**Kick-off: four-wheel-steering robot chassis**

Our dealers sell to university labs and technical colleges. Those customers keep asking for a small driven base for their own sensors and computers, one they can open, rewire and repair. We expect to build 150 a year.

What it must do:

- Carry 4 kg on a flat top of at least 350 × 230 mm, taking M3 bolts at 20 mm pitch.
- With wheels straight, stay within 510 × 340 mm and 190 mm high. Weigh no more than 6.5 kg empty.
- Reach 0.9 m/s and climb a 12° ramp, fully loaded.
- Turn on the spot without scrubbing its tyres, follow curves down to 400 mm radius at its centre, and crab at 25°.
- Loaded, keep all four wheels on the floor with one on a 15 mm cable cover. Keep 30 mm under the body at its lowest ride.
- Survive student driving: 300 N on one wheel from any direction, 3 kN at either end from a wall, and 200 N from hands on its sides.
- Run 1.5 hours at 30 W average from a 10.8 V supply that also feeds the user's equipment. Charge from our 12.6 V, 2 A charger with its 5.5 × 2.1 mm plug.
- Accept the user's normally closed stop circuit. Opening it must cut all drive power and slow the robot.
- Report the distance to an obstacle ahead.

It works indoors on dry floors. A dealer must be able to change a drive motor or the battery with hand tools.

The works cost should stay under €1,600, so that dealers can list it near €3,900. No more than €3,000 may go into tools that serve only this product.

Processes and suppliers are open.

**Design reasoning**

**1. Loads at the brief's limits**

I size for 6.5 kg plus 4 kg, so 10.5 kg or 25.8 N a wheel. With 65 mm wheel radius, the 12° ramp asks 10.5 × 9.81 × sin 12° × 0.065 / 4 = 0.35 N m a wheel, and about 0.38 with rolling resistance. The knocks are 300 N on a tyre and 3 kN on an end.

**2. Turning on the spot sets the steering range**

The steering axes stand at x ±89, y ±140 mm. Turning without scrub needs atan(140/89) = 57.6° of toe-in, so the range is 58° in and 30° out. Toe-out limits the tightest curve to 89 + 140/tan 30° = 331 mm.

A kingpin directly over the tyre would remove the offset. But a 130 mm tyre with 16 mm of travel reaches 146 mm, which leaves 44 mm for arm, bearings and deck. With bearings 30 mm apart near the top, a 300 N blow at the floor would load the lower one with 300 × 180/30 = 1.8 kN. I put the kingpin inboard, between a low beam and the deck. The bearings are then 106 mm apart, and the lower one sees 300 × 162/106 = 460 N.

**3. The springs turn with the wheel**

Without springs, a wheel lifts at the cable cover. A single 32 mm swing arm would tilt the wheel through 29°. Two parallel 32 mm links, 42 mm apart, keep it upright and give 16 mm of travel. They sit inside the steered frame, so springing does not steer the wheel.

A bought model-car damper stands on the middle of the lower link. Its 7.5 N/mm spring therefore gives 7.5/4 = 1.9 N/mm at the wheel, with 7.5 N of preload. Taking off 2.1 kg for motors and wheels, each spring corner carries 20.6 N and sinks (20.6 − 7.5)/1.9 = 7 mm. That leaves 9 mm of bump. One wheel on a 15 mm cover moves each corner by about 15/4 = 4 mm.

**4. The motor goes inside the wheel**

A shaft from an inboard motor would have to turn through a 58° joint. A geared motor of this torque is too long for the 40 mm between its mount and the wheel seat. A direct-drive hub motor, 69 × 31 mm, fits. It gives 0.45 N m rated and 1.2 N m peak, against 0.38. Its own bearings carry the wheel. A turned hub gives it the 17 mm hexagon of a 1:8 model-car wheel, so wheel and tyre need no tools.

**5. Steering effort, and knocks that must not reach the gears**

A servo on top of each kingpin would add its 37 mm case: 168 + 37 = 205 mm, over the height limit. The servos hang beside the corners instead, in two trays, and each works a 65 mm rod.

With the wheel locked, the tyre stands up to 38 mm from the kingpin: 0.8 × 25.8 × 0.038 = 0.78 N m. The axis gives 0.75 rated and 1.5 peak, so this is allowed only briefly. A fore-and-aft knock makes 300 × 0.038 = 11 N m. The horn is therefore a servo saver that yields at 2 N m, below the servo's 3.1 N m stall.

A 625 bearing, 5 × 16 × 5 mm, is pressed into the beam and carries each corner. A 695 has a static rating of roughly 0.4 kN, too little for the 460 N. Makers rate the 625 differently, so the order asks for at least 0.6 kN. It takes the beam's end to 9.3 mm radius, which leaves 0.8 mm to the motor at full droop. The upper bearing, a 695, floats in a holder under the deck, so the deck can lift off.

**6. A frame between floor and deck**

A 3 mm lower plate carries two 7 mm beams, four posts and two bent struts. The deck is 2 mm 5052, which takes its tight bends better than 6061-T6. Hands on a side skirt give 200 × 93/(250 × 2²/6) = 112 MPa, against a yield of about 193. In 1.5 mm sheet it would be 198. The skirts taper downwards so that steered tyres pass.

At each end, two 6 mm risers lead a wall blow from tray to beam and plate. The bumper's solid floor pushes on the tray's edge.

**7. Power, stop and moving leads**

Three pairs of lithium cells in series give 10.8 V. At 5.1 Ah that is 55 Wh, or 1.8 h at 30 W. With all eight drives stalled the rail draws about 17 A, so the battery has a 20 A fuse and the drives a 30 A relay. When the stop loop opens, the relay cuts motors and servos and lays 0.47 ohm across the rail as a brake.

Each motor lead runs in a slack loop between a clip on the carrier and one on a standoff. No lead hangs on the deck.

**Making, at 150 a year**

- Deck, struts, battery hood and sonar bracket: 5052, laser cut, bent, powder coated.
- Lower plate, trays, risers and pivot ears: 6061, laser cut, holes finished in jigs.
- Beams, uprights, arms, feet, links, carriers, motor mounts and bearing holders: 6061, milled. The foot is countersunk on both faces, so one design serves either hand.
- Posts and hubs in 6061, kingpins in stainless steel, bushes and rods in brass: turned.
- Bumpers: PA12, printed from powder, because two moulds would break the €3,000 tool limit.
- Springs: coiled from stainless steel wire. Lead guide: printed in PETG. Battery pads: laser-cut foam. Two circuit boards: FR4.
- Bought: motors, wheels, dampers, servos, savers, bearings, pins, battery, ultrasonic module, lamp, button, plugs.

**Assembly and service**

1. Build each corner on the bench: motor, mount, hub and carrier, then links, upright, coil-over, top arm, foot and steering rod.
2. Press the lower bearings into the beams. Screw beams, posts, risers, standoffs, power board and struts to the lower plate.
3. Stand the corners on the lower bearings; fit kingpins and upper bearings.
4. Fit trays with servos, and couple the rods through the plate's windows.
5. Add bumpers, sensor, battery, hood, controller and leads.
6. Lower the deck with its holders; eight screws hold it.
7. Fit the wheels and store the steering zeros.

**Check against the brief**

- Payload and top: met; 4 kg, 400 × 258 mm with clipped corners. Even held by the posts alone, 280 mm apart, and cut by a window and a row of holes, the deck sees 39 × 280/4/(145 × 2²/6) = 28 MPa, against 193. The 20 mm grid lies in two fields of 40 × 180 mm, one each side of the windows. Their inner rows are 100 mm apart, which is five pitches; at 106 mm, equipment that spans both would be 6 mm out. The inner holes keep 2.4 mm of sheet beside the windows, so a 7 mm washer still lies flat, and the struts bend 7 mm inside the outer holes. Over the windows no bolt goes in.
- Size: met; 457 × 306 × 168 mm.
- Mass: estimated at 5.6 kg; to be weighed.
- Speed: met; 890°/s gives 1.0 m/s.
- Ramp: met; 0.38 of 0.45 N m.
- Turn, curve, crab: met; 58°, 331 mm, 30°.
- Cable cover: met by calculation, with the payload centred; off centre, the lightest corner has still to be worked out.
- Room under the body: met; 50 − 16 = 34 mm.
- 300 N on a wheel: to be tested. A sideways blow at the floor puts 460 N on the lower bearing. The steering rod adds most at full toe-in, where it meets the horn at 141.4°: 2/(0.03 × sin 141.4°) = 107 N before the saver yields. That makes 567 N, against a static rating of at least 600 N. The same blow tips the motor's own bearings with 300 × 0.065 = 19.5 N m; its maker must state what they take before release. The test must also show whether the motor stays clear of the beam's end, 0.8 mm away.
- 3 kN at an end: missed as drawn, and the frame is to be tested. I estimate 2 kN in a riser's foot screw; a countersunk M3 of class 8.8 breaks at about 3.2 kN. But a flat wall first meets the lamp and button, 1.8 mm proud of the bumpers, and the socket's cap, 5.5 mm proud: all three must be set back behind the bumpers' faces.
- 200 N on the sides: to be tested; 112 MPa at the skirt's root is below yield, but the deck round its screws is not calculated.
- Supply and charger: met; 10.8 V, matching socket, and a fused 2 A outlet for the user's equipment.
- Running time: to be tested; 1.8 h from a full pack, but the blocking diode in the charging inlet keeps the charger from quite filling it.
- Stop: power is cut; the slowing is to be tested. Standing safely on a ramp is missed: there is no parking brake, so without power the robot rolls down and can hurt someone. It needs spring-applied wheel brakes that only drive power holds open, good for more than 4 × 0.35 = 1.4 N m together; their room, current and cost have to be worked out.
- Distance ahead: met by the ultrasonic module.
- Dry rooms: met; the frame is open and not sealed.
- Service: met; with the deck off and the motor's lead unplugged and unclipped, four screws free a wheel drive from its carrier. The pack comes out once deck and hood are off.
- Works cost and tool limit: not costed; parts, labour and jigs must be priced before release. Model-car wheels and dampers, laser-cut plates and printed bumpers serve them.

Trade-offs I accept, and one still open:

- It cannot drive straight sideways.
- Steering limits are in software only. After a hard knock a tyre can touch a bumper, where the nominal gap is 3 mm. This one stays open: the steering frame still needs hard stops.
- Empty, each spring corner carries (5.6 − 2.1) × 9.81/4 = 8.6 N, only 1.1 N more than the preload, so it rides on or near its droop stops.
- The bumpers are stiff and absorb little.
- The four servo plugs are alike, so only their markings prevent a swap.

The model below does not yet show the brakes, the steering's hard stops, or the lamp, button and socket cap set back. I will not release the chassis for building until they are in.

design.py (build123d, millimetres) builds the pieces and their assembly, and ends with product, the parts list, where each made piece names the folder of its shop programs. Its other words: bodies: what moves as one, the first standing still; joins: how the copies of a body hold; joints: a tree, each at 0 in the pose drawn; stops: copies that meet at the end of a range; loops: pins that close a linkage; rolls: how it runs on the floor; springs: their two ends; cables: drawn only; order: each copy with the way it comes from, and how far; show: about six seconds of the product at work; along: threaded on before the wire is fixed; carries: the load of its use; yearly: how many are made in a year; spec: the ratings, loads, sizes and flows of such a product; drives: what moves each axis; tools: tool points with their payload. Part 1 of 3:

FILE: design.py
"""Four-wheel-steering robot chassis: four corners that each turn on a kingpin, spring on a parallelogram and carry a hub motor."""

import math
from copy import deepcopy
from typing import NamedTuple

from build123d import *


# ---------------------------------------------------------------- main sizes
# "Out" is the distance outboard of a kingpin.
KINGPIN_X, AXLE_Y, AXLE_Z = 89, 140, 65
DECK_Z, DECK_T = 168, 2
UNDER_DECK = DECK_Z - DECK_T
SPIN = math.degrees(math.atan2(AXLE_Y, KINGPIN_X))  # the toe-in at which it turns on the spot without slip
STEER_RANGE = (-30, math.ceil(SPIN))  # toe-out, toe-in
LINK_L, LINK_GAP, DROOP, LINK_SWING = 32, 42, 20, 29  # the swing gives 16 mm of wheel travel
LINK_DX, LINK_DZ = LINK_L * math.cos(math.radians(DROOP)), LINK_L * math.sin(math.radians(DROOP))
INNER_OUT, INNER_Z = -26, 86
OUTER_OUT, OUTER_Z = INNER_OUT + LINK_DX, INNER_Z - LINK_DZ
DAMPER_OUT, DAMPER_Z, DAMPER_L = INNER_OUT + LINK_DX / 2, INNER_Z - LINK_DZ / 2, 67
STROKE = (LINK_DZ + LINK_L * math.sin(math.radians(LINK_SWING - DROOP))) / 2

# ---------------------------------------------------------------- holes
PITCH = {2.5: 0.45, 3: 0.5, 4: 0.7}  # ISO metric coarse
CLEAR = {2.5: 2.9, 3: 3.4}
SINK = 2.24 * 3  # ISO 10642 M3
LEAD_IN, PRESS, SLIP = 0.3, 0.02, 0.02
DOWN, UP = (0, 0, -1), (0, 0, 1)


class Bore(NamedTuple):
    at: tuple
    along: tuple
    d: float
    depth: float
    sink: float = 0
    tap: float = 0
    thread: float = 0
    ream: bool = False
    blind: bool = False


def tapped(at, along, size, thread, through=0):
    """A metric thread: blind with four pitches of drilled hole under it, or in a hole through that thickness."""
    return Bore(at, along, round(size - PITCH[size], 2), through or thread + 4 * PITCH[size], size + 0.4, size, thread, blind=not through)


def sunk(at, along, depth):
    return Bore(at, along, CLEAR[3], depth, SINK)


def reamed(at, along, d, depth, blind=False):
    return Bore(at, along, d, depth, round(d + 2 * LEAD_IN, 1), ream=True, blind=blind)


def four(x, y):
    return [(sx * x, sy * y) for sy in (-1, 1) for sx in (1, -1)]


def pair(x, y):
    return [(x, y), (-x, y)]


def around(d, count, first=0):
    return [(d / 2 * math.cos(a), d / 2 * math.sin(a)) for a in (math.radians(first + 360 * k / count) for k in range(count))]


def both_sides(half):
    """An outline from its right half."""
    return half + [(-x, y) for x, y in reversed(half)]


def both_ends(quarter):
    """The right half of an outline from its upper quarter."""
    return [(x, -y) for x, y in reversed(quarter)] + quarter


# ---------------------------------------------------------------- deck
DECK_W, DECK_L, DECK_CLIP, DECK_CORNER_R = 258, 400, 19, 3
SKIRT_X, SKIRT_L, SKIRT_H, SKIRT_STRAIGHT, SKIRT_BEND, SKIRT_R = 133, 250, 93, 7, 80, 2
SKIRT_KNEE, SKIRT_KNEE_R = (22, 100), 40
SKIRT_TIP_L = 60
WINDOW_W, WINDOW_L, WINDOW_Y, WINDOW_R = 92, 65, 57.5, 8
GRID, GRID_X, GRID_COLUMNS, GRID_ROWS, GRID_D, GRID_LARGE_D = 20, 50, 3, 10, 3.2, 4.2  # both fields lie on one grid
GRID_LARGE_ROWS, GRID_EDGE = (0, 8), GRID_X + GRID * (GRID_COLUMNS - 1)
KINGPIN_EYE_D = 11
T_SLOT_X, T_HEAD, T_HEAD_Y, T_STEM, T_STEM_Y, T_HOLE_Y = 83.5, (9.5, 5), -105.5, (4, 17), -113.5, (-98, -170)
POST_X, POST_D, POST_SEAT = 47.5, 8, 1.5
HOLDER_SPAN, HOLDER_T, HOLDER_R, HOLDER_TIP_R = 20, 6.5, 9, 4
HOLDER_STEP = HOLDER_SPAN / 2 * math.cos(math.radians(45))
STRUT_TOP_X, STRUT_FOOT_X, STRUT_HOLE_Y = 99.5, 53, 12
HOLDER_SCREWS = four(KINGPIN_X + HOLDER_STEP, AXLE_Y - HOLDER_STEP) + four(KINGPIN_X - HOLDER_STEP, AXLE_Y + HOLDER_STEP)
DECK_SCREWS, STRUT_TOP_SCREWS, STRUT_FOOT_SCREWS = four(POST_X, AXLE_Y) + HOLDER_SCREWS, four(STRUT_TOP_X, STRUT_HOLE_Y), four(STRUT_FOOT_X, STRUT_HOLE_Y)
DECK_BORES = [sunk((x, y, DECK_T), DOWN, DECK_T) for x, y in DECK_SCREWS + STRUT_TOP_SCREWS]

# ---------------------------------------------------------------- lower frame
PLATE_Z, PLATE_T = 50, 3  # lower plate
PLATE_QUARTER = [(62, 22), (54, 30), (54, 150), (38, 166)]
PLATE_WINDOW, PLATE_WINDOW_Y, PLATE_R = (84, 52), 98, 4  # the steering rods are reached through these
BEAM_Z, BEAM_T, BEAM_END_R, BEAM_HALF, BEAM_WAIST = PLATE_Z + PLATE_T, 7, 9.3, 14, 6.5
BEAM_TOP = BEAM_Z + BEAM_T
BEAM_SHOULDER = [(78, BEAM_WAIST), (74, 9), (71, 9), (67, BEAM_HALF)]  # the carrier's leg swings into the waist
BEAM_WINDOW, BEAM_WINDOW_X = (16, 18), (-32, 0, 32)
PIVOT_BEARING, PIVOT_RACE, PIVOT_BALL = (5, 13, 4), 7.6, 2  # the upper one, 695-2RS: bore, outside, width; its inner ring; its balls
LOWER_BEARING, LOWER_RACE, LOWER_BALL, LOWER_EYE_D = (5, 16, 5), 8.4, 3, 13  # 625-2RS, and the hole in the shoulder above it
PIVOT_SEAT, PIVOT_SEAT_DEPTH, POST_POCKET = LOWER_BEARING[1] - PRESS / 2, 5, POST_D + 0.2  # the lower bearing carries the corner, against a shoulder above it
LOWER_BEARING_TOP = BEAM_Z + PIVOT_SEAT_DEPTH
RISER_X, RISER_T, RISER_H, RISER_END, RISER_THREAD = 18, 6, 35, 166, 7.5  # two at each axle lead a knock on the bumper from the tray into the beam
RISER_FOOT_Y, RISER_TOP_Y = 160, (132, 160)
RISER_STEP = AXLE_Y + BEAM_HALF + 0.1
RISER_LINE = [(AXLE_Y - BEAM_HALF, BEAM_T), (RISER_STEP, BEAM_T), (RISER_STEP, 0), (RISER_END, 0), (RISER_END, RISER_H), (AXLE_Y - BEAM_HALF, RISER_H)]
RISER_BORES = ([tapped((y, z, RISER_T / 2), (0, 1, 0), 3, RISER_THREAD) for y, z in ((AXLE_Y, BEAM_T), (RISER_FOOT_Y, 0))]
               + [tapped((y, RISER_H, RISER_T / 2), (0, -1, 0), 3, RISER_THREAD) for y in RISER_TOP_Y])
BEAM_BORES = [Bore((x, 0, BEAM_T), DOWN, CLEAR[3], BEAM_T) for x in (POST_X, -POST_X, RISER_X, -RISER_X)]
POST_L, POST_THREAD = UNDER_DECK - BEAM_TOP + POST_SEAT, 9
POST_BORES = [tapped((0, 0, POST_L), DOWN, 3, POST_THREAD), tapped((0, 0, 0), UP, 3, POST_THREAD)]
SHEET_T = 1.5  # struts and hood
STRUT_W, STRUT_WINDOW, CLINCH_D = 38, (70, 18), 4.2
STRUT_LINE = [(46, SHEET_T / 2), (64, SHEET_T / 2), (83, UNDER_DECK - BEAM_Z - SHEET_T / 2), (108, UNDER_DECK - BEAM_Z - SHEET_T / 2)]
STRUT_GRID_HOLES, STRUT_GRID_D = [(GRID_EDGE, s * GRID / 2) for s in (1, -1)], 4  # the payload's bolts pass through the flange
LEG_THREAD, TRAY_T = 8, 3  # trays at both axles
TRAY_Z = BEAM_Z + RISER_H
TRAY_TOP = TRAY_Z + TRAY_T
TRAY_HALF = [(50, 54), (62, 60), (62, 102), (46, 110), (46, 132), (41, 137), (41, 203), (28, 217)]
TRAY_WINDOW, TRAY_WINDOW_Y = (34, 18), (113, 199)
TRAY_LEGS, TRAY_RISERS = pair(30, 60), [p for y in RISER_TOP_Y for p in pair(RISER_X, y)]
CLIP_LEG, HOOD_SCREW_X = (56, 66), 40
BOARD_LEGS = pair(*CLIP_LEG) + pair(24, 106)
HOOD_SCREWS = pair(HOOD_SCREW_X, 116) + pair(HOOD_SCREW_X, 127)
BRACKET_SCREWS = pair(12, 179)
BUMPER_SCREWS = pair(36, 197) + pair(22, 208.5)
POWER_BOARD, POWER_LEG_L, POWER_LEGS, BOARD_T = (80, 80), 10, four(35, 35), 1.6
PLATE_LEGS, BEAM_SCREWS = four(*TRAY_LEGS[0]), four(POST_X, AXLE_Y) + four(RISER_X, AXLE_Y)
PLATE_SCREWS = PLATE_LEGS + POWER_LEGS + four(RISER_X, RISER_FOOT_Y)
PLATE_BORES = [sunk((x, y, 0), UP, PLATE_T) for x, y in PLATE_SCREWS + STRUT_FOOT_SCREWS + BEAM_SCREWS]

# ---------------------------------------------------------------- steering linkage
SERVO_X, SERVO_Y, HORN_L, ROD_L, ARM_L, ARM_ANGLE = 24, 90, 30, 65, 28, 12
SERVO_CASE, SERVO_SHIFT, SERVO_FLANGE, SERVO_HOLES = (40, 20, 37), 10, (54, 2.5), (48, 10)  # standard servo, 25-tooth spline
SERVO_HEAD, SERVO_BOSS, SPLINE = 7.5, (13, 2.5), (5.9, 4)
SAVER_SPRING = (17, 9, 3)  # the slit ring that holds the horn's arm to its hub: outside, height, slit
SERVO_SCREWS = [(SERVO_X + SERVO_SHIFT + x, SERVO_Y + y) for x, y in four(SERVO_HOLES[0] / 2, SERVO_HOLES[1] / 2)]
TRAY_BORES = ([tapped((x, y, TRAY_T), DOWN, 3, TRAY_T, TRAY_T) for x, y in BOARD_LEGS + HOOD_SCREWS + BRACKET_SCREWS + SERVO_SCREWS + [(-x, y) for x, y in SERVO_SCREWS]]
              + [sunk((x, y, TRAY_T), DOWN, TRAY_T) for x, y in TRAY_LEGS + TRAY_RISERS])
ARM_EYE = (-ARM_L * math.sin(math.radians(ARM_ANGLE)), ARM_L * math.cos(math.radians(ARM_ANGLE)))
BALL_D, BALL_BORE, BALL_DROP, BALL_END, ROD_END_L, ROD_END_T = 6, 3.05, 3.2, 2.2, 14, 3.2
ROD_D, ROD_THREAD = 4, 7
ROD_HALF = ROD_L / 2 - ROD_END_L
ROD_TIP = [(1.1, ROD_HALF + ROD_THREAD), (1.5, ROD_HALF + ROD_THREAD - 0.4), (1.5, ROD_HALF + 1.1), (1.1, ROD_HALF + 1.1), (1.1, ROD_HALF), (ROD_D / 2 - 0.2, ROD_HALF), (ROD_D / 2, ROD_HALF - 0.2)]

# ---------------------------------------------------------------- steering frame and suspension
# Each pivot is two short pins, pressed flush into the ears; they pass through the link's bushes into reamed holes in the neck, which locate them.
BAR_W, BAR_T, PIN_D, PIN_L, PIN_PILOT, SIDE_PLAY = 6, 5, 3, 12, 3, 0.1
FRAME_T, FRAME_HALF, NOTCH, INSIDE_R = 6, 19.5, 5, 2.2
PIVOT_BUSH = (4, 3.04, 6)  # outside, bore, length: flush outside, and against the neck inside
LINK_HALF = FRAME_HALF - SIDE_PLAY
BAR_Y, NECK_HALF = LINK_HALF - BAR_T, LINK_HALF - PIVOT_BUSH[2] - SIDE_PLAY
EYE_BALL_L, EYE_SCREW_L, EYE_SCREW_PILOT, LUG_L = 6, 16, 3.1, 5
EYE_SLOT = (9.5, EYE_BALL_L + 2 * SIDE_PLAY)
WEB_INSET, WEB_T, RIB_W = 5, 2.5, 6  # the lower link's web lies under the spring's cup
YOKE_INSIDE, YOKE_NOSE = [(26.8, 4.5), (17, BAR_Y)], (30.2, 7.5)  # the upper link's yoke passes round the spring
LUG_END = EYE_SLOT[1] / 2 + LUG_L
BUSH_BORES = [reamed((u, s * LINK_HALF, BAR_W / 2), (0, -s, 0), PIVOT_BUSH[0] - PRESS, BAR_T) for u in (0, LINK_L) for s in (1, -1)]
UPPER_LINK_BORES = BUSH_BORES + [Bore((LINK_L / 2, s * LINK_HALF, BAR_W / 2), (0, -s, 0), EYE_SCREW_PILOT, BAR_T + 2) for s in (1, -1)]
LOWER_LINK_BORES = BUSH_BORES + [Bore((LINK_L / 2, LINK_HALF, BAR_W / 2), (0, -1, 0), EYE_SCREW_PILOT, LINK_HALF - LUG_END, blind=True),
                                 Bore((LINK_L / 2, LUG_END, BAR_W / 2), (0, -1, 0), 3 - PITCH[3], LUG_L, 0, 3, LUG_L),
                                 Bore((LINK_L / 2, -LINK_HALF, BAR_W / 2), (0, 1, 0), EYE_SCREW_PILOT, LINK_HALF - EYE_SLOT[1] / 2)]
EAR_T, EAR_L, EAR_SCREWS, EAR_THREAD = 3, 20, (8, 15.5), 6
EAR_BORES = [reamed((0, 0, EAR_T), DOWN, PIN_D - PRESS, EAR_T)] + [Bore((x, 0, EAR_T), DOWN, 3.2, EAR_T) for x in EAR_SCREWS]
EAR_LEVELS = [*EAR_SCREWS, *(LINK_GAP - x for x in EAR_SCREWS)]
FOOT_Z, FOOT_T, FOOT_R, FOOT_PAD, ARM_R, END_SCREW_Y = BEAM_TOP + 0.5, 6, 8, 4.5, 4, 9
FOOT_TOP = FOOT_Z + FOOT_T
TOP_ARM_Z, TOP_ARM_T, TOP_ARM_HALF, TOP_ARM_NOSE, WING_T, WING_STEP = 143.5, 9, 9, 5, 5, 3.5
UPRIGHT_FOOT, UPRIGHT_HEAD = FOOT_TOP - INNER_Z, TOP_ARM_Z - INNER_Z
UPRIGHT_WINDOW, END_THREAD = (15, 30), 8.5
DOWEL_Y, DOWEL_L = 3.5, 10  # two at each end of the upright keep both kingpins in line
FRAME_BORES = ([reamed((s * NECK_HALF, z, FRAME_T / 2), (-s, 0, 0), PIN_D + SLIP, PIN_PILOT, blind=True) for s in (1, -1) for z in (0, LINK_GAP)]
               + [tapped((s * FRAME_HALF, z, FRAME_T / 2), (-s, 0, 0), 3, EAR_THREAD) for s in (1, -1) for z in EAR_LEVELS])
UPRIGHT_ENDS = [(s, z, way) for z, way in ((UPRIGHT_FOOT, 1), (UPRIGHT_HEAD, -1)) for s in (1, -1)]
UPRIGHT_BORES = (FRAME_BORES + [tapped((s * END_SCREW_Y, z, FRAME_T / 2), (0, way, 0), 3, END_THREAD) for s, z, way in UPRIGHT_ENDS]
                 + [reamed((s * DOWEL_Y, z, FRAME_T / 2), (0, way, 0), PIN_D - PRESS, DOWEL_L / 2 + 0.5, blind=True) for s, z, way in UPRIGHT_ENDS])
CARRIER_FOOT, LEG_SCREW_Y = FOOT_Z - OUTER_Z, 16
ARCH_HALF, ARCH_TOP, ARCH_R, CARRIER_WINDOW, CARRIER_WINDOW_Z = 9.5, -3.5, 4, (15, 15), 28.5
RELIEF, RELIEF_DEPTH = (2 * YOKE_NOSE[1] + 2, 20), 2.8  # in the carrier's neck, for the upper link's yoke
MOUNT_SCREWS = pair(10.5, round(OUTER_Z + sum(EAR_SCREWS) / 2 - AXLE_Z, 1))  # above the wheel's axis, between the ear screws, where a key passes the spring
CARRIER_EDGE_BORES = FRAME_BORES + [tapped((s * LEG_SCREW_Y, CARRIER_FOOT, FRAME_T / 2), (0, 1, 0), 2.5, 5.8) for s in (1, -1)]
CARRIER_FACE_BORES = [sunk((x, y + AXLE_Z - OUTER_Z, 0), UP, FRAME_T) for x, y in MOUNT_SCREWS]
KINGPIN_PILOT, PILOT_DEPTH, KINGPIN_L, KINGPIN_HEAD, KINGPIN_KEY, BOSS_D = 7, 3.3, 13.5, (9, 2.5), (2.5, 2.4), 7.5
KINGPIN_OUTSIDE = [(1.5, -KINGPIN_L), (2, 0.5 - KINGPIN_L), (2, -KINGPIN_PILOT - 1.5), (1.5, -KINGPIN_PILOT - 1.5), (1.5, -KINGPIN_PILOT), (2.2, -KINGPIN_PILOT), (2.495, LEAD_IN - KINGPIN_PILOT),
                   (2.495, 0), (3.5, 0), (3.5, 0.5), (KINGPIN_HEAD[0] / 2, 0.5), (KINGPIN_HEAD[0] / 2, KINGPIN_HEAD[1] - LEAD_IN), (KINGPIN_HEAD[0] / 2 - LEAD_IN, KINGPIN_HEAD[1])]
KINGPIN_SOCKET = Bore((0, 0, KINGPIN_HEAD[1]), DOWN, 2.55, 3, blind=True)
UPPER_BEARING_Z = UNDER_DECK - 2 - PIVOT_BEARING[2]
BOSS_TOP = UPPER_BEARING_Z - TOP_ARM_Z
WING_DOWELS, FOOT_DOWELS = ([reamed((INNER_OUT, s * DOWEL_Y, t), DOWN, PIN_D + SLIP, t) for s in (1, -1)] for t in (WING_T, FOOT_T))
TOP_ARM_BORES = [Bore((INNER_OUT, s * END_SCREW_Y, WING_T), DOWN, CLEAR[3], WING_T) for s in (1, -1)] + WING_DOWELS + [Bore((0, 0, BOSS_TOP), DOWN, 3.3, BOSS_TOP, 0, 4, 11)]
EYE_SCREW_BORE = tapped((DAMPER_OUT, TOP_ARM_HALF, DAMPER_Z + DAMPER_L - TOP_ARM_Z), (0, -1, 0), 3, 2 * TOP_ARM_HALF, 2 * TOP_ARM_HALF)
FOOT_SEAT = reamed((0, 0, FOOT_T), DOWN, BOSS_D, FOOT_T)
FOOT_BORES = ([sunk((INNER_OUT, s * END_SCREW_Y, z), way, FOOT_T) for z, way in ((FOOT_T, DOWN), (0, UP)) for s in (1, -1)]  # sunk on both faces: it serves either hand
              + [tapped((*ARM_EYE, FOOT_T), DOWN, 3, FOOT_T, FOOT_T), *FOOT_DOWELS, FOOT_SEAT])
BUSH_COLLAR, BUSH_L, BUSH_SEAT = (14, 3), FOOT_TOP - LOWER_BEARING_TOP, BOSS_D + 2 * PRESS
KINGPIN_BUSH_OUTSIDE = [(BUSH_SEAT / 2 - LEAD_IN, 0), (BUSH_SEAT / 2, LEAD_IN), (BUSH_SEAT / 2, BUSH_L), (BUSH_COLLAR[0] / 2, BUSH_L), (BUSH_COLLAR[0] / 2, BUSH_L + BUSH_COLLAR[1] - LEAD_IN), (BUSH_COLLAR[0] / 2 - LEAD_IN, BUSH_L + BUSH_COLLAR[1])]
KINGPIN_BUSH_INSIDE = [(2.5 + LEAD_IN, 0), (2.5, LEAD_IN), (2.5, PILOT_DEPTH), (2, PILOT_DEPTH), (2, BUSH_L + BUSH_COLLAR[1])]
HOLDER_BORES = [tapped((s * HOLDER_SPAN / 2, 0, HOLDER_T), DOWN, 3, HOLDER_T, HOLDER_T) for s in (1, -1)]
HOLDER_BORE, HOLDER_FLOAT = PIVOT_BEARING[1] + SLIP / 2, 0.5  # the upper bearing floats, and the deck lifts off it with its holders
HOLDER_MOUTH = HOLDER_BORE + 4 * LEAD_IN
HOLDER_SEAT = UPPER_BEARING_Z + PIVOT_BEARING[2] + HOLDER_FLOAT - (UNDER_DECK - HOLDER_T)

# ---------------------------------------------------------------- coil-over, along z from its lower eye
# A model car's oil damper, bought filled and sealed, with a stiffer spring than it is sold with.
EYE_D, EYE_W, EYE_NECK, CUP_Z, CUP_RECESS, SHANK_D, SHANK_TOP = 8, 4, (5, 3.1), 4.2, 0.7, 6, 13.5
SPRING_Z, SPRING_D, SPRING_WIRE, SPRING_L, SPRING_FREE, SPRING_COILS = 5.5, 17, 2, 36, 38, 5.5
CUP_SPIGOT = (SPRING_D - 2 * SPRING_WIRE - 0.4, 2)
DAMPER_ROD_D, BUMP_STOP = 3, (7, 4)
BODY_Z, BODY_D, SEAL_CAP_L, CYLINDER_D, FLOOR_Z, PISTON_T = round(SHANK_TOP + BUMP_STOP[1] + STROKE, 1), 12, 8, 8.5, 35, 2.5  # inside
DAMPER_ROD_LINE = [(EYE_NECK[0] / 2, EYE_NECK[1]), (EYE_NECK[0] / 2, CUP_Z), (EYE_D / 2, CUP_Z), (EYE_D / 2, CUP_Z + CUP_RECESS), (SHANK_D / 2, CUP_Z + CUP_RECESS), (SHANK_D / 2, SHANK_TOP),
                   (DAMPER_ROD_D / 2, SHANK_TOP), (DAMPER_ROD_D / 2, FLOOR_Z), (CYLINDER_D / 2 - 0.05, FLOOR_Z), (CYLINDER_D / 2 - 0.05, FLOOR_Z + PISTON_T)]
COLLAR_Z, COLLAR_D, COLLAR_STEP, COLLAR_L = SPRING_Z + SPRING_L, 19, 3, 7.5
COLLAR_FLUTES, FLUTE_D, FLUTE_CIRCLE = 30, 1.5, 19.7
COLLAR_OUTSIDE = [(SPRING_D / 2, 0), (SPRING_D / 2, COLLAR_STEP), (COLLAR_D / 2, COLLAR_STEP), (COLLAR_D / 2, COLLAR_L - 0.5), (COLLAR_D / 2 - 0.5, COLLAR_L)]
CAP_Z, CAP_HEX, CAP_D, CAP_TOP = 50, (15, 3), 14, 62.3
BODY_LINE = [(BODY_D / 2 - 0.5, BODY_Z), (BODY_D / 2, BODY_Z + 0.5), (BODY_D / 2, BODY_Z + SEAL_CAP_L), (BODY_D / 2 - 0.4, BODY_Z + SEAL_CAP_L + 0.3), (BODY_D / 2, BODY_Z + SEAL_CAP_L + 0.6), (BODY_D / 2, CAP_Z),
             (CAP_D / 2, CAP_Z), (CAP_D / 2, CAP_TOP - 1), (CAP_D / 2 - 1, CAP_TOP), (EYE_NECK[0] / 2, CAP_TOP), (EYE_NECK[0] / 2, DAMPER_L - EYE_NECK[1])]

# ---------------------------------------------------------------- wheel drive, along z outboard from the mount's inner face
MOUNT_OUT = OUTER_OUT + FRAME_T / 2
MOUNT_T, MOUNT_R, MOUNT_SLOT = 6, 28, 21
LEDGE_Y, LEDGE_T, CHANNEL, CHANNEL_Z = (12.5, FRAME_HALF), 3, (4.5, 4), 2
LEDGE_TOP = FOOT_Z - AXLE_Z
LINK_GROOVE, LINK_GROOVE_Z = (6.5, 1.2), round(OUTER_Z - AXLE_Z)  # clears the corners of the lower link
# A pancake servomotor of the 7015 size: it has no gears, and its own bearings carry the wheel.
MOTOR_D, MOTOR_L, MOTOR_BACK, MOTOR_COVER, MOTOR_PILOT, MOTOR_SPINDLE, MOTOR_THREAD = 69, 31, (52, 5), 6, (MOUNT_SLOT - 0.1, 3), (17, 14), 5
MOTOR_SCREWS, COVER_SCREWS, HUB_SCREWS = around(47, 4, 45), around(60, 4, 45), around(30, 4)
COVER_Z, MOTOR_FACE = MOUNT_T + MOTOR_BACK[1], MOUNT_T + MOTOR_L
ROTOR_Z = COVER_Z + MOTOR_COVER + 0.5
MOUNT_FACE_BORES = [sunk((x, y, 0), UP, MOUNT_T) for x, y in MOTOR_SCREWS] + [tapped((x, y, 0), UP, 3, MOUNT_T, MOUNT_T) for x, y in MOUNT_SCREWS]
LEDGE_BORES = [Bore((s * LEG_SCREW_Y, LEDGE_TOP - LEDGE_T, -FRAME_T / 2), (0, 1, 0), CLEAR[2.5], LEDGE_T) for s in (1, -1)]
# The hub has the 17 mm hexagon and the M12 x 1 thread of a 1:8 model car's wheel.
HUB_PILOT, HUB_FLANGE, HUB_HEX, HUB_THREAD, HUB_STUD_L, HUB_RELIEF = (12, 2), (40, 4), (17, 5), (12, 1), 8.5, (10.4, 2)
HEX_Z = MOTOR_FACE + HUB_FLANGE[1]
RIM_SEAT = HEX_Z + HUB_HEX[1]
HUB_END, HEX_BLANK_D = RIM_SEAT + HUB_STUD_L, 20
HUB_SPIGOT = [(HUB_PILOT[0] / 2 - PRESS - LEAD_IN, MOTOR_FACE - HUB_PILOT[1]), (HUB_PILOT[0] / 2 - PRESS, MOTOR_FACE - HUB_PILOT[1] + LEAD_IN), (HUB_PILOT[0] / 2 - PRESS, MOTOR_FACE),
              (HUB_FLANGE[0] / 2 - LEAD_IN, MOTOR_FACE), (HUB_FLANGE[0] / 2, MOTOR_FACE + LEAD_IN)]
HUB_NOSE = [(HUB_FLANGE[0] / 2, HEX_Z - LEAD_IN), (HUB_FLANGE[0] / 2 - LEAD_IN, HEX_Z), (HEX_BLANK_D / 2, HEX_Z), (HEX_BLANK_D / 2, RIM_SEAT - 1), (HEX_BLANK_D / 2 - 1, RIM_SEAT),
            (HUB_RELIEF[0] / 2, RIM_SEAT), (HUB_RELIEF[0] / 2, RIM_SEAT + HUB_RELIEF[1]), (HUB_THREAD[0] / 2, RIM_SEAT + HUB_RELIEF[1]), (HUB_THREAD[0] / 2, HUB_END - 0.6), (HUB_THREAD[0] / 2 - 0.6, HUB_END)]
HUB_BORES = [sunk((x, y, HEX_Z), DOWN, HUB_FLANGE[1]) for x, y in HUB_SCREWS]
WHEEL_NUT_H, WHEEL_NUT_FLANGE = 4.5, (22, 1)

# ---------------------------------------------------------------- wheel, along z from the tyre's middle; bought with its tyre glued on
TYRE_MIDDLE = 29  # from the mount's inner face
TYRE_R, BEAD_R, BEAD_HALF, BEAD_W, LUG_PAIRS = AXLE_Z, 40.6, 22.5, 4, 18
TREAD_LINE = [(TYRE_R, 5), (63, 24.5), (48, 24.5)]  # radius and half width at crown, shoulder and sidewall
CARCASS_LINE, SEAM = [(62.8, 5), (61, 23.3), (46, 23.3), (BEAD_R, BEAD_HALF)], (0.4, 0.25)  # width and height of the mould's seam
LINER_LINE = [(61, 5), (59, 21.2), (44.5, 21.2), (BEAD_R + 1.8, BEAD_HALF - BEAD_W), (BEAD_R, BEAD_HALF - BEAD_W)]
SHOULDER_R = 11
LUGS = [([(9, 9.4), (10.8, 5), (15.5, 1.6), (26, 1.2), (26, 10.2), (16.5, 9.6), (13, 10.2), (10.8, 11.6)], 50.5),  # outline across and along the tread, lowest radius
        ([(10, 19.8), (12.5, 15.6), (16.5, 12.8), (26, 12.5), (26, 21.5), (16, 20.9), (12, 22.2)], 54),
        ([(-8.6, -1), (-2.5, 0.2), (4, 3.2), (-1, 5.6), (-8, 8), (-6.2, 3.5)], 58),
        ([(-9.2, 10.2), (-2, 11.2), (4, 14.4), (-2, 17.2), (-8.4, 19.2), (-7, 14.7)], 58)]
SIPES = [[(12.2, 7.6), (13.2, 5.8), (16.8, 4), (20.5, 4), (20.5, 5.4), (17, 5.6)], [(13.4, 18.6), (17, 16), (21, 16), (21, 17.4), (17.4, 17.6)], None, None]
LUG_SHIFT = 11.3
RIM_BORE_R, RIM_FLANGE, RIM_RIDGE, RIM_WEB, RIM_BOSS = 38.5, (42, 2), (41.8, 1.2), 3, (26, 4.5)  # each bead lies between a flange and a ridge
RIM_WEB_Z = RIM_SEAT - TYRE_MIDDLE
INSERT_R, INSERT_HALF, INSERT_CORNER = (40.9, 60.6), 17, 8

# ---------------------------------------------------------------- bumpers, battery, sensor and controller
BUMPER_H, BUMPER_WALL, BUMPER_TAPER, BUMPER_Y, BUMPER_R = 46, 2.5, 3, 225, 2.5
BUMPER_OUTSIDE, BUMPER_SCOOP = [(38.5, BUMPER_Y), (55, 207), (55, 180)], [(45, 180), (23, 203)]
BUMPER_WINDOW, BUMPER_BOSS, INSERT_HOLE = (66, 31), (9, 7), (4, 5.5)
WINDOW_START, JAMB_Y, JAMB_DEPTH = BUMPER_SCOOP[1][1] + 2 * BUMPER_WALL, 192.5, 12  # the window's jambs stand square to the scoop's slanted walls
WELL_GAP = 3  # a well under each cheek clears the tyre at full toe-in and full bump
CHEEK_Y, CHEEK_TRIM, LIP_END = BUMPER_SCOOP[0][1], (5, 22), 195  # the cheek's heel (depth, height) and the lip round the tray stop short of a well, on a land of 2 or more
PANEL_Z, BUTTON_X, JACK_X, BUTTON_D, JACK_D, BEZEL_D = 23.5, 17, -17, 16, 8, 17.5
BATTERY, BATTERY_Y, VOLTS = (62, 86, 40), 151, 10.8  # three cells in series, two in parallel
PAD, PAD_T, PAD_GAP = (54, 36), 3, 2  # the hood squeezes both pads by a third; with deck and hood off, the pack lifts out
HOOD_Y, HOOD_L, HOOD_FOOT_L, HOOD_HALF, HOOD_FLANGE = 111, 64, 21, BATTERY[0] / 2 + 0.5 + SHEET_T / 2, 46
HOOD_H = 2 * PAD_GAP + BATTERY[2] + SHEET_T
HOOD_LINE = both_sides([(HOOD_FLANGE, SHEET_T / 2), (HOOD_HALF, SHEET_T / 2), (HOOD_HALF, HOOD_H - SHEET_T / 2)])
BATTERY_FRONT, BATTERY_BACK, BATTERY_PLAY = BATTERY_Y - BATTERY[1] / 2, BATTERY_Y + BATTERY[1] / 2, 0.3
STOP_W, TONGUE_DROP, TONGUE_Y = 32, 13, BATTERY_FRONT - BATTERY_PLAY - SHEET_T / 2 - HOOD_Y  # the hood's tongue and the rear bumper's sill stop the pack
TONGUE_LINE = [(0, HOOD_H - SHEET_T / 2), (TONGUE_Y, HOOD_H - SHEET_T / 2), (TONGUE_Y, HOOD_H - TONGUE_DROP)]
GUIDE, GUIDE_BLOCK, GUIDE_STEP, GUIDE_DIMPLE = (61, 11, 4.5), (23, 9), (3, 4), (6, 2)
GUIDE_PIN_X = 25  # its holes keep clear of the hood's bends
GUIDE_TABS = [((4, 5), (-19.5, 2), 9), ((3, 2), (-10, -4.5), 14)]  # size, place and height
GUIDE_Y = HOOD_Y + HOOD_L - GUIDE[1] / 2
SONAR, SONAR_TAB, SONAR_Y, SONAR_Z, SONAR_LEG, SONAR_SCREW_X, CAN, CAN_AT = (51, 24), (34, 4), 196, 146.5, 4, 15, (16, 12), (15, 1.5)
BRACKET_W, BRACKET_T, GROMMET_SEAT, GROMMET = 40, 2.5, 12, (16, 9, 1.5)  # the grommet's flange, bore and lip
BRACKET_Y = SONAR_Y - SONAR_LEG - BRACKET_T / 2
BRACKET_LINE = [(173, BRACKET_T / 2), (BRACKET_Y, BRACKET_T / 2), (BRACKET_Y, 62)]
CONTROLLER, CONTROLLER_Y, BOARD_LEG_L, BOARD_HOLE_D, BOARD_CORNER_R = (124, 76), -74, 40, 3.2, 3
CONTROLLER_Z, POWER_Z = TRAY_TOP + BOARD_LEG_L, BEAM_Z + POWER_LEG_L
CONTROLLER_HOLES = [(x, -y - CONTROLLER_Y) for x, y in BOARD_LEGS]
MOTOR_SOCKETS = four(50, 32)  # on the controller board
SERVO_SOCKETS = [(11, 29), (-13, 29), (27, 29), (-29, 29)]
CONTROLLER_SOCKETS = {"drive supply": (0, 33), "logic supply": (1.5, 22), "sonar": (-12.5, -32), "lamp": (-2.5, -32), "CAN": (8, -32), "serial": (-42, 17), "stop": (42, 4)}
POWER_SOCKETS = {"battery": (-8, 31), "button": (16, 9), "charge": (24, 33), "payload": (-28, 22), "drive supply": (0, -33), "logic supply": (-29, -22)}
PLUGS, PLUG_WAY = {"CAN": ((-44, 166, 146), (7.5, 9, 5)), "payload": ((-59, 170, 144), (10, 8, 7))}, (-0.7, 0.3, -0.6)  # place and size; they hang on their leads

# ---------------------------------------------------------------- what holds the leads: nothing hangs on the deck
LEAD_D, LEAD_CLIP_W, LEAD_CLIP_T, LEAD_CLIP_REACH = 3.8, 6, 0.5, 7
LEAD_CLIP_Z = OUTER_Z + LINK_GAP - EAR_SCREWS[0]
ANCHOR_Z = {-1: CONTROLLER_Z + BOARD_T, 1: CONTROLLER_Z}  # a second clip on a standoff, at the front and at the rear
POST_CLIP_Z, POST_CLIP_W, POST_CLIP_T, SLEEVE_SIZE = 152, 6, 1.2, (6, 5, 34)
POST_CLIP_REACH = POST_D / 2 + POST_CLIP_T + SLEEVE_SIZE[0] / 2


# ================================================================ features that many pieces share
def cutter(b):
    """The room that a hole takes, hanging from z = 0."""
    r, top = b.d / 2, (b.tap or b.d) / 2
    mouth = [(b.sink / 2, 0), (top, top - b.sink / 2)] if b.sink else [(top, 0)]
    thread = [(top, -b.thread)] + [(r, -b.thread)] * (b.thread < b.depth) if b.tap else []
    floor = [(r, -b.depth)] * (b.thread < b.depth) + [(0, -b.depth - b.blind * r / math.tan(math.radians(59)))]
    return Solid.revolve(Face(Wire.make_polygon([(x, 0, z) for x, z in [(0, 0), *mouth, *thread, *floor]])), 360, Axis.Z)


def drill(bores):
    """Cuts holes into the part in hand."""
    add([facing(b.at, -Vector(b.along)) * cutter(b) for b in bores], mode=Mode.SUBTRACT)


def facing(at, z_dir, x_dir=None):
    return Plane(at, x_dir=x_dir, z_dir=z_dir).location


def rod(d, low, high, mode=Mode.ADD):
    with Locations((0, 0, low)):
        Cylinder(d / 2, high - low, align=(Align.CENTER, Align.CENTER, Align.MIN), mode=mode)


def block(length, width, low, high, at=(0, 0), mode=Mode.ADD):
    with Locations((*at, low)):
        Box(length, width, high - low, align=(Align.CENTER, Align.CENTER, Align.MIN), mode=mode)


def polygon(points, radius=0, plane=Plane.XY):
    """A face with straight sides; radius rounds all corners, or each its own."""
    turn = sum(a[0] * b[1] - b[0] * a[1] for a, b in zip(points, points[1:] + points[:1]))
    with BuildSketch(plane) as face:
        Polygon(*(points if turn > 0 else points[::-1]), align=None)
        for point, r in zip(points, radius if isinstance(radius, list) else [radius] * len(points)):
            if r:
                fillet(face.vertices().sort_by_distance((*point, 0))[0], r)
    return face.sketch


def half_section(outside, inside=None):
    """The section of a turned piece, from (radius, z) along its outside and its bore."""
    return polygon(outside + (inside or [(0, outside[0][1]), (0, outside[-1][1])])[::-1], plane=Plane.XZ)


def hexagon(across, z):
    with BuildSketch(Plane.XY.offset(z)) as face:
        RegularPolygon(across / 2, 6, major_radius=False)
    return face.sketch


def bent_section(line, plane, t=SHEET_T):
    """Sheet bent along a middle line, to an inside radius of its thickness."""
    points = [Vector(*p) for p in line]
    ways = [(b - a).normalized() for a, b in zip(points, points[1:])]
    sides, radii = [], []
    for side in (1, -1):
        normals = [Vector(-w.Y, w.X) * side for w in ways]
        shifts = [normals[0], *((a + b) / (1 + a.dot(b)) for a, b in zip(normals, normals[1:])), normals[-1]]
        sides += [tuple(p + s * t / 2)[:2] for p, s in zip(points, shifts)][::side]
        radii += [0, *(t + t * (a.cross(b).Z * side < 0) for a, b in zip(ways, ways[1:])), 0][::side]
    return polygon(sides, radii, plane)


def tube(outside, bore, length):
    with BuildPart() as ring:
        rod(outside, 0, length)
        rod(bore, 0, length, Mode.SUBTRACT)
    return ring.part


# ================================================================ deck and lower frame
def deck_cutouts():
    columns = [s * (GRID_X + GRID * k) for s in (1, -1) for k in range(GRID_COLUMNS)]
    rows = [GRID * (k - (GRID_ROWS - 1) / 2) for k in range(GRID_ROWS)]
    with BuildSketch() as cutouts:
        with Locations((0, WINDOW_Y), (0, -WINDOW_Y)):
            RectangleRounded(WINDOW_W, WINDOW_L, WINDOW_R)
        with Locations(*[(x, y) for x in columns for y in rows], *pair(GRID, 0), *[p for y in T_HOLE_Y for p in pair(T_SLOT_X, y)]):
            Circle(GRID_D / 2)
        with Locations(*[p for k in GRID_LARGE_ROWS for p in pair(max(columns), rows[k])]):
            Circle(GRID_LARGE_D / 2)
        with Locations(*four(KINGPIN_X, AXLE_Y)):
            Circle(KINGPIN_EYE_D / 2)
        with Locations(*pair(T_SLOT_X, T_HEAD_Y)):
            RectangleRounded(*T_HEAD, 1.5)
        with Locations(*pair(T_SLOT_X, T_STEM_Y)):
            RectangleRounded(*T_STEM, 1.5)
    return cutouts.sketch


def deck_outline():
    with BuildSketch() as outline:
        add(polygon(both_sides(both_ends([(DECK_W / 2, DECK_L / 2 - DECK_CLIP), (DECK_W / 2 - DECK_CLIP, DECK_L / 2)])), DECK_CORNER_R))
        Rectangle(2 * SKIRT_X, SKIRT_L)
    return outline.sketch


def skirt_outline():
    """x runs down the skirt from the end of its bend."""
    half, radii = [(0, SKIRT_L / 2), (SKIRT_STRAIGHT, SKIRT_L / 2), SKIRT_KNEE, (SKIRT_H, SKIRT_TIP_L / 2)], [0, DECK_CORNER_R, SKIRT_KNEE_R, DECK_CORNER_R]
    return polygon(both_ends(half[::-1]), radii + radii[::-1])


def make_deck():
    bend_axis = Axis((SKIRT_X, 0, -SKIRT_R), (0, 1, 0))
    with BuildPart() as skirt:
        with BuildSketch(Plane.YZ.offset(SKIRT_X)):
            Rectangle(SKIRT_L, DECK_T, align=(Align.CENTER, Align.MIN))
        revolve(axis=bend_axis, revolution_arc=SKIRT_BEND)
        leg = (Pos(SKIRT_X, 0) * skirt_outline()).rotate(bend_axis, SKIRT_BEND)
        extrude(leg, DECK_T, dir=Vector(UP).rotate(Axis.Y, SKIRT_BEND))
    with BuildPart() as deck:
        extrude(deck_outline(), DECK_T)
        extrude(deck_cutouts(), DECK_T, mode=Mode.SUBTRACT)
        with PolarLocations(0, 2):
            add(skirt.part)
        drill(DECK_BORES)
    return deck.part


def lower_plate_outline():
    with BuildSketch() as outline:
        add(polygon(both_sides(both_ends(PLATE_QUARTER)), PLATE_R))
        with Locations((0, PLATE_WINDOW_Y), (0, -PLATE_WINDOW_Y)):
            RectangleRounded(*PLATE_WINDOW, 2 * PLATE_R, mode=Mode.SUBTRACT)
    return outline.sketch


def make_lower_plate():
    with BuildPart() as plate:
        extrude(lower_plate_outline(), PLATE_T)
        drill(PLATE_BORES)
    return plate.part


def tray_outline():
    with BuildSketch() as outline:
        add(polygon(both_sides(TRAY_HALF), 3))
        with Locations(*[(0, y) for y in TRAY_WINDOW_Y]):
            RectangleRounded(*TRAY_WINDOW, PLATE_R, mode=Mode.SUBTRACT)
        with Locations(*pair(SERVO_X + SERVO_SHIFT, SERVO_Y)):
            RectangleRounded(SERVO_CASE[0] + 0.8, SERVO_CASE[1] + 0.8, 1, mode=Mode.SUBTRACT)
        with Locations(*BUMPER_SCREWS):
            Circle(CLEAR[3] / 2, mode=Mode.SUBTRACT)
    return outline.sketch


def make_tray():
    with BuildPart() as tray:
        extrude(tray_outline(), TRAY_T)
        drill(TRAY_BORES)
    return tray.part


def riser_outline():
    return polygon(RISER_LINE)


def make_tray_riser():
    with BuildPart() as riser:
        extrude(riser_outline(), RISER_T)
        drill(RISER_BORES)
    return riser.part


def beam_outline():
    with BuildSketch() as outline:
        add(polygon(both_sides(both_ends([(KINGPIN_X, BEAM_WAIST), *BEAM_SHOULDER])), [3, 3, 2, 4, 0, 0, 4, 2, 3, 3] * 2))
        with Locations(*pair(KINGPIN_X, 0)):
            Circle(BEAM_END_R)
        for at in four(KINGPIN_X - math.sqrt(BEAM_END_R ** 2 - BEAM_WAIST ** 2), BEAM_WAIST):
            fillet(outline.vertices().sort_by_distance((*at, 0))[0], INSIDE_R)
        with Locations(*[(x, 0) for x in BEAM_WINDOW_X]):
            RectangleRounded(*BEAM_WINDOW, 4, mode=Mode.SUBTRACT)
    return outline.sketch


def make_axle_beam():
    with BuildPart() as beam:
        extrude(beam_outline(), BEAM_T)
        with Locations(*pair(KINGPIN_X, 0)):
            rod(LOWER_EYE_D, 0, BEAM_T, Mode.SUBTRACT)
        drill([Bore((x, 0, 0), UP, PIVOT_SEAT, PIVOT_SEAT_DEPTH, PIVOT_SEAT + 2 * LEAD_IN) for x in (KINGPIN_X, -KINGPIN_X)])
        drill([Bore((x, 0, BEAM_T), DOWN, POST_POCKET, POST_SEAT, POST_POCKET + 2 * LEAD_IN) for x in (POST_X, -POST_X)])
        drill(BEAM_BORES)
    return beam.part


def make_post():
    with BuildPart() as post:
        rod(POST_D, 0, POST_L)
        chamfer(post.edges().filter_by(GeomType.CIRCLE), LEAD_IN)
        drill(POST_BORES)
    return post.part


def make_side_strut():
    low, high = (Vector(x, 0, z) for x, z in STRUT_LINE[1:3])
    with BuildPart() as strut:
        extrude(bent_section(STRUT_LINE, Plane.XZ), STRUT_W / 2, both=True)
        with BuildSketch(Plane((low + high) / 2, x_dir=high - low, z_dir=(high - low).cross(Vector(0, 1, 0)))):
            RectangleRounded(*STRUT_WINDOW, PLATE_R)
        extrude(amount=SHEET_T, both=True, mode=Mode.SUBTRACT)
        drill([Bore((x, s * STRUT_HOLE_Y, z + SHEET_T / 2), DOWN, CLINCH_D, SHEET_T) for x, z in ((STRUT_FOOT_X, low.Z), (STRUT_TOP_X, high.Z)) for s in (1, -1)])
        drill([Bore((x, y, high.Z + SHEET_T / 2), DOWN, STRUT_GRID_D, SHEET_T) for x, y in STRUT_GRID_HOLES])
    return strut.part


def holder_outline():
    lean = math.acos((HOLDER_R - HOLDER_TIP_R) / (HOLDER_SPAN / 2))
    flank = [(HOLDER_SPAN / 2 + HOLDER_TIP_R * math.cos(lean), HOLDER_TIP_R * math.sin(lean)), (HOLDER_R * math.cos(lean), HOLDER_R * math.sin(lean))]
    with BuildSketch() as outline:
        add(polygon(both_sides(both_ends(flank))))
        Circle(HOLDER_R)
        with Locations(*pair(HOLDER_SPAN / 2, 0)):
            Circle(HOLDER_TIP_R)
    return outline.sketch


def make_bearing_holder():
    with BuildPart() as holder:
        extrude(holder_outline(), HOLDER_T)
        rod(KINGPIN_EYE_D, 0, HOLDER_T, Mode.SUBTRACT)
        drill([Bore((0, 0, HOLDER_T), DOWN, HOLDER_BORE, HOLDER_SEAT, HOLDER_MOUTH), *HOLDER_BORES])
    return holder.part


# ================================================================ steering frame and links
def make_kingpin():
    with BuildPart() as pin:
        revolve(half_section(KINGPIN_OUTSIDE), Axis.Z)
        drill([KINGPIN_SOCKET])
        extrude(hexagon(KINGPIN_KEY[0], KINGPIN_HEAD[1]), -KINGPIN_KEY[1], mode=Mode.SUBTRACT)
    return pin.part


def make_kingpin_bush():
    with BuildPart() as bush:
        revolve(half_section(KINGPIN_BUSH_OUTSIDE, KINGPIN_BUSH_INSIDE), Axis.Z)
    return bush.part


FRAME_WAIST = [(NECK_HALF, NOTCH), (FRAME_HALF, NOTCH), (FRAME_HALF, LINK_GAP - NOTCH), (NECK_HALF, LINK_GAP - NOTCH)]
WAIST_RADII = [INSIDE_R, 0, 0, INSIDE_R]

def upright_outline():
    radii = [0, *WAIST_RADII, 0]
    with BuildSketch() as outline:
        add(polygon(both_sides([(NECK_HALF, UPRIGHT_FOOT), *FRAME_WAIST, (NECK_HALF, UPRIGHT_HEAD)]), radii + radii[::-1]))
        with Locations((0, LINK_GAP / 2)):
            RectangleRounded(*UPRIGHT_WINDOW, 4, mode=Mode.SUBTRACT)
    return outline.sketch


def make_upright():
    with BuildPart() as upright:
        extrude(upright_outline(), FRAME_T)
        drill(UPRIGHT_BORES)
    return upright.part


def carrier_outline():
    leg = [(ARCH_HALF, ARCH_TOP), (ARCH_HALF, CARRIER_FOOT), (FRAME_HALF, CARRIER_FOOT), (FRAME_HALF, -NOTCH), (NECK_HALF, -NOTCH)]
    radii = [ARCH_R, 0, 0, 0, INSIDE_R, *WAIST_RADII, 0]
    with BuildSketch() as outline:
        add(polygon(both_sides([*leg, *FRAME_WAIST, (NECK_HALF, LINK_GAP + NOTCH)]), radii + radii[::-1]))
        with Locations((0, CARRIER_WINDOW_Z)):
            RectangleRounded(*CARRIER_WINDOW, 4, mode=Mode.SUBTRACT)
    return outline.sketch


def relief_outline():
    with BuildSketch() as outline:
        with Locations((0, LINK_GAP + 3)):
            RectangleRounded(*RELIEF, 4.2)
    return outline.sketch


def make_carrier():
    with BuildPart() as carrier:
        extrude(carrier_outline(), FRAME_T)
        extrude(relief_outline(), RELIEF_DEPTH, mode=Mode.SUBTRACT)
        drill(CARRIER_FACE_BORES + CARRIER_EDGE_BORES)
    return carrier.part


def top_arm_outline():
    back, front = INNER_OUT - FRAME_T / 2, INNER_OUT + FRAME_T / 2
    radii = [0, 0, INSIDE_R, 3]
    return polygon(both_ends([(TOP_ARM_NOSE, TOP_ARM_HALF), (front, TOP_ARM_HALF), (front, NECK_HALF), (back, NECK_HALF)]), radii + radii[::-1])


def eye_slot(x=DAMPER_OUT):
    with BuildSketch() as slot:
        with Locations((x, 0)):
            RectangleRounded(*EYE_SLOT, INSIDE_R)
    return slot.sketch


def make_top_arm():
    with BuildPart() as arm:
        extrude(top_arm_outline(), TOP_ARM_T)
        block(4 * WING_STEP, 2 * NECK_HALF, WING_T, TOP_ARM_T, (INNER_OUT - WING_STEP, 0), Mode.SUBTRACT)
        extrude(eye_slot(), TOP_ARM_T, mode=Mode.SUBTRACT)
        rod(BOSS_D, TOP_ARM_T, BOSS_TOP)
        drill([Bore((0, 0, BOSS_TOP), DOWN, PIVOT_BEARING[0], PILOT_DEPTH, PIVOT_BEARING[0] + 2 * LEAD_IN), *TOP_ARM_BORES, EYE_SCREW_BORE])
    return arm.part


def foot_outline():
    back, front, (x, y) = INNER_OUT - FOOT_PAD, INNER_OUT + FOOT_PAD, ARM_EYE
    with BuildSketch() as outline:
        add(polygon([(0, -FOOT_R), (0, 0), (x + ARM_R, 0), (x + ARM_R, y), (x - ARM_R, y), (x - ARM_R, FOOT_R), (front, FOOT_R), (front, NECK_HALF), (back, NECK_HALF),
                     (back, -NECK_HALF), (front, -NECK_HALF), (front, -FOOT_R)], [0, 0, 0, 0, 0, 4, INSIDE_R, 2, 2, 2, 2, INSIDE_R]))
        Circle(FOOT_R)
        with Locations(ARM_EYE):
            Circle(ARM_R)
        fillet(outline.vertices().sort_by_distance((x + ARM_R, FOOT_R, 0))[0], INSIDE_R)
    return outline.sketch


def make_foot():
    with BuildPart() as foot:
        extrude(foot_outline(), FOOT_T)
        drill(FOOT_BORES)
    return foot.part


LINK_ARM = [(-BAR_W / 2, BAR_Y), (-BAR_W / 2, LINK_HALF), (LINK_L + BAR_W / 2, LINK_HALF), (LINK_L + BAR_W / 2, BAR_Y), (LINK_L - WEB_INSET, BAR_Y)]


def lower_link_outline():
    radii = [INSIDE_R, 0, 0, 0, 0, INSIDE_R]
    return polygon(both_ends([(WEB_INSET, BAR_Y), *LINK_ARM]), radii[::-1] + radii)


def web_pockets():
    length = (LINK_L - RIB_W) / 2
    with BuildSketch() as pockets:
        with Locations((length / 2, 0), (LINK_L - length / 2, 0)):
            RectangleRounded(length, 2 * BAR_Y, INSIDE_R)
    return pockets.sketch


def make_lower_link():
    with BuildPart() as link:
        extrude(lower_link_outline(), BAR_W)
        extrude(Pos(0, 0, WEB_T) * web_pockets(), BAR_W, mode=Mode.SUBTRACT)
        extrude(eye_slot(LINK_L / 2), BAR_W, mode=Mode.SUBTRACT)
        drill(LOWER_LINK_BORES)
    return link.part


def upper_link_outline():
    radii = [6, 6, 0, 0, 0, 0, INSIDE_R, INSIDE_R, 0.8]
    return polygon(both_ends([*YOKE_INSIDE, *LINK_ARM, (LINK_L - WEB_INSET, YOKE_NOSE[1]), YOKE_NOSE]), radii[::-1] + radii)


def make_upper_link():
    with BuildPart() as link:
        extrude(upper_link_outline(), BAR_W)
        drill(UPPER_LINK_BORES)
    return link.part


def ear_outline():
    with BuildSketch() as outline:
        Rectangle(EAR_L, BAR_W, align=(Align.MIN, Align.CENTER))
        Circle(BAR_W / 2)
    return outline.sketch


def make_pivot_ear():
    with BuildPart() as ear:
        extrude(ear_outline(), EAR_T)
        drill(EAR_BORES)
    return ear.part


def make_steering_rod():
    with BuildPart() as link:
        revolve(half_section([(r, -z) for r, z in ROD_TIP] + ROD_TIP[::-1]), Axis.Z)
    return link.part


# ================================================================ coil-over
def damper_eye(z):
    with Locations(facing((0, 0, z), (0, 1, 0))):
        Cylinder(EYE_D / 2, EYE_W)
        Sphere(BALL_D / 2 + 0.04, mode=Mode.SUBTRACT)


def make_damper_body():
    with BuildPart() as body:
        revolve(half_section(BODY_LINE), Axis.Z)
        extrude(hexagon(CAP_HEX[0], CAP_Z), CAP_HEX[1])
        damper_eye(DAMPER_L)
        rod(CYLINDER_D, FLOOR_Z, CAP_Z, Mode.SUBTRACT)
        rod(DAMPER_ROD_D + 0.05, BODY_Z, FLOOR_Z, Mode.SUBTRACT)
    return body.part


def make_preload_collar():
    with BuildPart() as collar:
        revolve(half_section(COLLAR_OUTSIDE), Axis.Z)
        rod(BODY_D, 0, COLLAR_L, Mode.SUBTRACT)
        with PolarLocations(FLUTE_CIRCLE / 2, COLLAR_FLUTES):
            rod(FLUTE_D, 0, COLLAR_L, Mode.SUBTRACT)
    return collar.part


def make_damper_rod():
    with BuildPart() as stem:
        revolve(half_section(DAMPER_ROD_LINE), Axis.Z)
        damper_eye(0)
    return stem.part


def make_eye_ball():
    with BuildPart() as ball:
        Sphere(BALL_D / 2)
        Cylinder(2.2, EYE_BALL_L)
        Cylinder(BALL_BORE / 2, EYE_BALL_L, mode=Mode.SUBTRACT)
    return ball.part


def make_spring_cup():
    with BuildPart() as cup:
        rod(SPRING_D, CUP_Z, SPRING_Z)
        rod(CUP_SPIGOT[0], SPRING_Z, SPRING_Z + CUP_SPIGOT[1])
        rod(EYE_D + 0.1, CUP_Z, CUP_Z + CUP_RECESS, Mode.SUBTRACT)
        with BuildSketch():
            with Locations((SPRING_D / 2, 0)):
                SlotCenterToCenter(SPRING_D, SHANK_D + 0.1)
        extrude(amount=SHANK_TOP, mode=Mode.SUBTRACT)
    return cup.part


def make_spring():  # the room that its coils take
    return tube(SPRING_D, SPRING_D - 2 * SPRING_WIRE, SPRING_L)


# ================================================================ wheel drive and wheel
def mount_outline():
    with BuildSketch() as outline:
        Circle(MOUNT_R)
        with Locations((0, -MOUNT_R)):
            SlotCenterToCenter(2 * MOUNT_R, MOUNT_SLOT, rotation=90, mode=Mode.SUBTRACT)  # clears the beam's end, and centres the motor
    return outline.sketch


def ledge_outline():
    with BuildSketch() as outline:
        with Locations(*pair(sum(LEDGE_Y) / 2, LEDGE_TOP - LEDGE_T / 2)):
            Rectangle(LEDGE_Y[1] - LEDGE_Y[0], LEDGE_T)
    return outline.sketch


def make_motor_mount():
    with BuildPart() as mount:
        extrude(mount_outline(), MOUNT_T)
        extrude(ledge_outline(), -FRAME_T)
        block(2 * MOUNT_R, CHANNEL[0], MOUNT_T - CHANNEL[1], MOUNT_T, (0, CHANNEL_Z), Mode.SUBTRACT)  # motor lead, to either side
        block(2 * MOUNT_R, LINK_GROOVE[0], 0, LINK_GROOVE[1], (0, LINK_GROOVE_Z), Mode.SUBTRACT)
        drill(MOUNT_FACE_BORES + LEDGE_BORES)
    return mount.part


def make_wheel_hub():
    with BuildPart() as hub:
        revolve(half_section(HUB_SPIGOT + HUB_NOSE), Axis.Z)
        with BuildSketch(Plane.XY.offset(HEX_Z)):
            Circle(HEX_BLANK_D)
            add(hub_hexagon(), mode=Mode.SUBTRACT)
        extrude(amount=HUB_HEX[1], mode=Mode.SUBTRACT)
        drill(HUB_BORES)
    return hub.part


def hub_hexagon():
    return hexagon(HUB_HEX[0] - 0.1, 0)


def make_rim():
    face, ridge = BEAD_HALF + RIM_FLANGE[1], BEAD_HALF - BEAD_W
    half = [(BEAD_R, ridge - RIM_RIDGE[1]), (RIM_RIDGE[0], ridge - RIM_RIDGE[1]), (RIM_RIDGE[0], ridge), (BEAD_R, ridge), (BEAD_R, BEAD_HALF), (RIM_FLANGE[0], BEAD_HALF), (RIM_FLANGE[0], face), (RIM_BORE_R, face)]
    radii = [0, 0, 0, 0, 0, 0, 0.6, 1]
    with BuildPart() as rim:
        revolve(polygon(both_ends(half), radii[::-1] + radii, Plane.XZ), Axis.Z)
        rod(2 * RIM_BORE_R + 1, RIM_WEB_Z, RIM_WEB_Z + RIM_WEB)
        rod(RIM_BOSS[0], RIM_WEB_Z - RIM_BOSS[1], RIM_WEB_Z)
        extrude(hexagon(HUB_HEX[0], RIM_WEB_Z), -RIM_BOSS[1], mode=Mode.SUBTRACT)
        rod(HUB_THREAD[0] + 0.2, RIM_WEB_Z, RIM_WEB_Z + RIM_WEB, Mode.SUBTRACT)
    return rim.part


def make_wheel_nut():
    with BuildPart() as nut:
        extrude(hexagon(HUB_HEX[0], 0), WHEEL_NUT_H)
        rod(WHEEL_NUT_FLANGE[0], 0, WHEEL_NUT_FLANGE[1])
        rod(HUB_THREAD[0], 0, WHEEL_NUT_H, Mode.SUBTRACT)
    return nut.part


def tyre_section(line, shoulder, seam=None):
    crown = [(line[0][0] + seam[1], seam[0] / 4), (line[0][0], seam[0] / 2)] if seam else []
    radii = [0] * len(crown) + [shoulder * (k == 1) for k in range(len(line))]
    return polygon(both_ends(crown + line), radii[::-1] + radii, Plane.XZ)
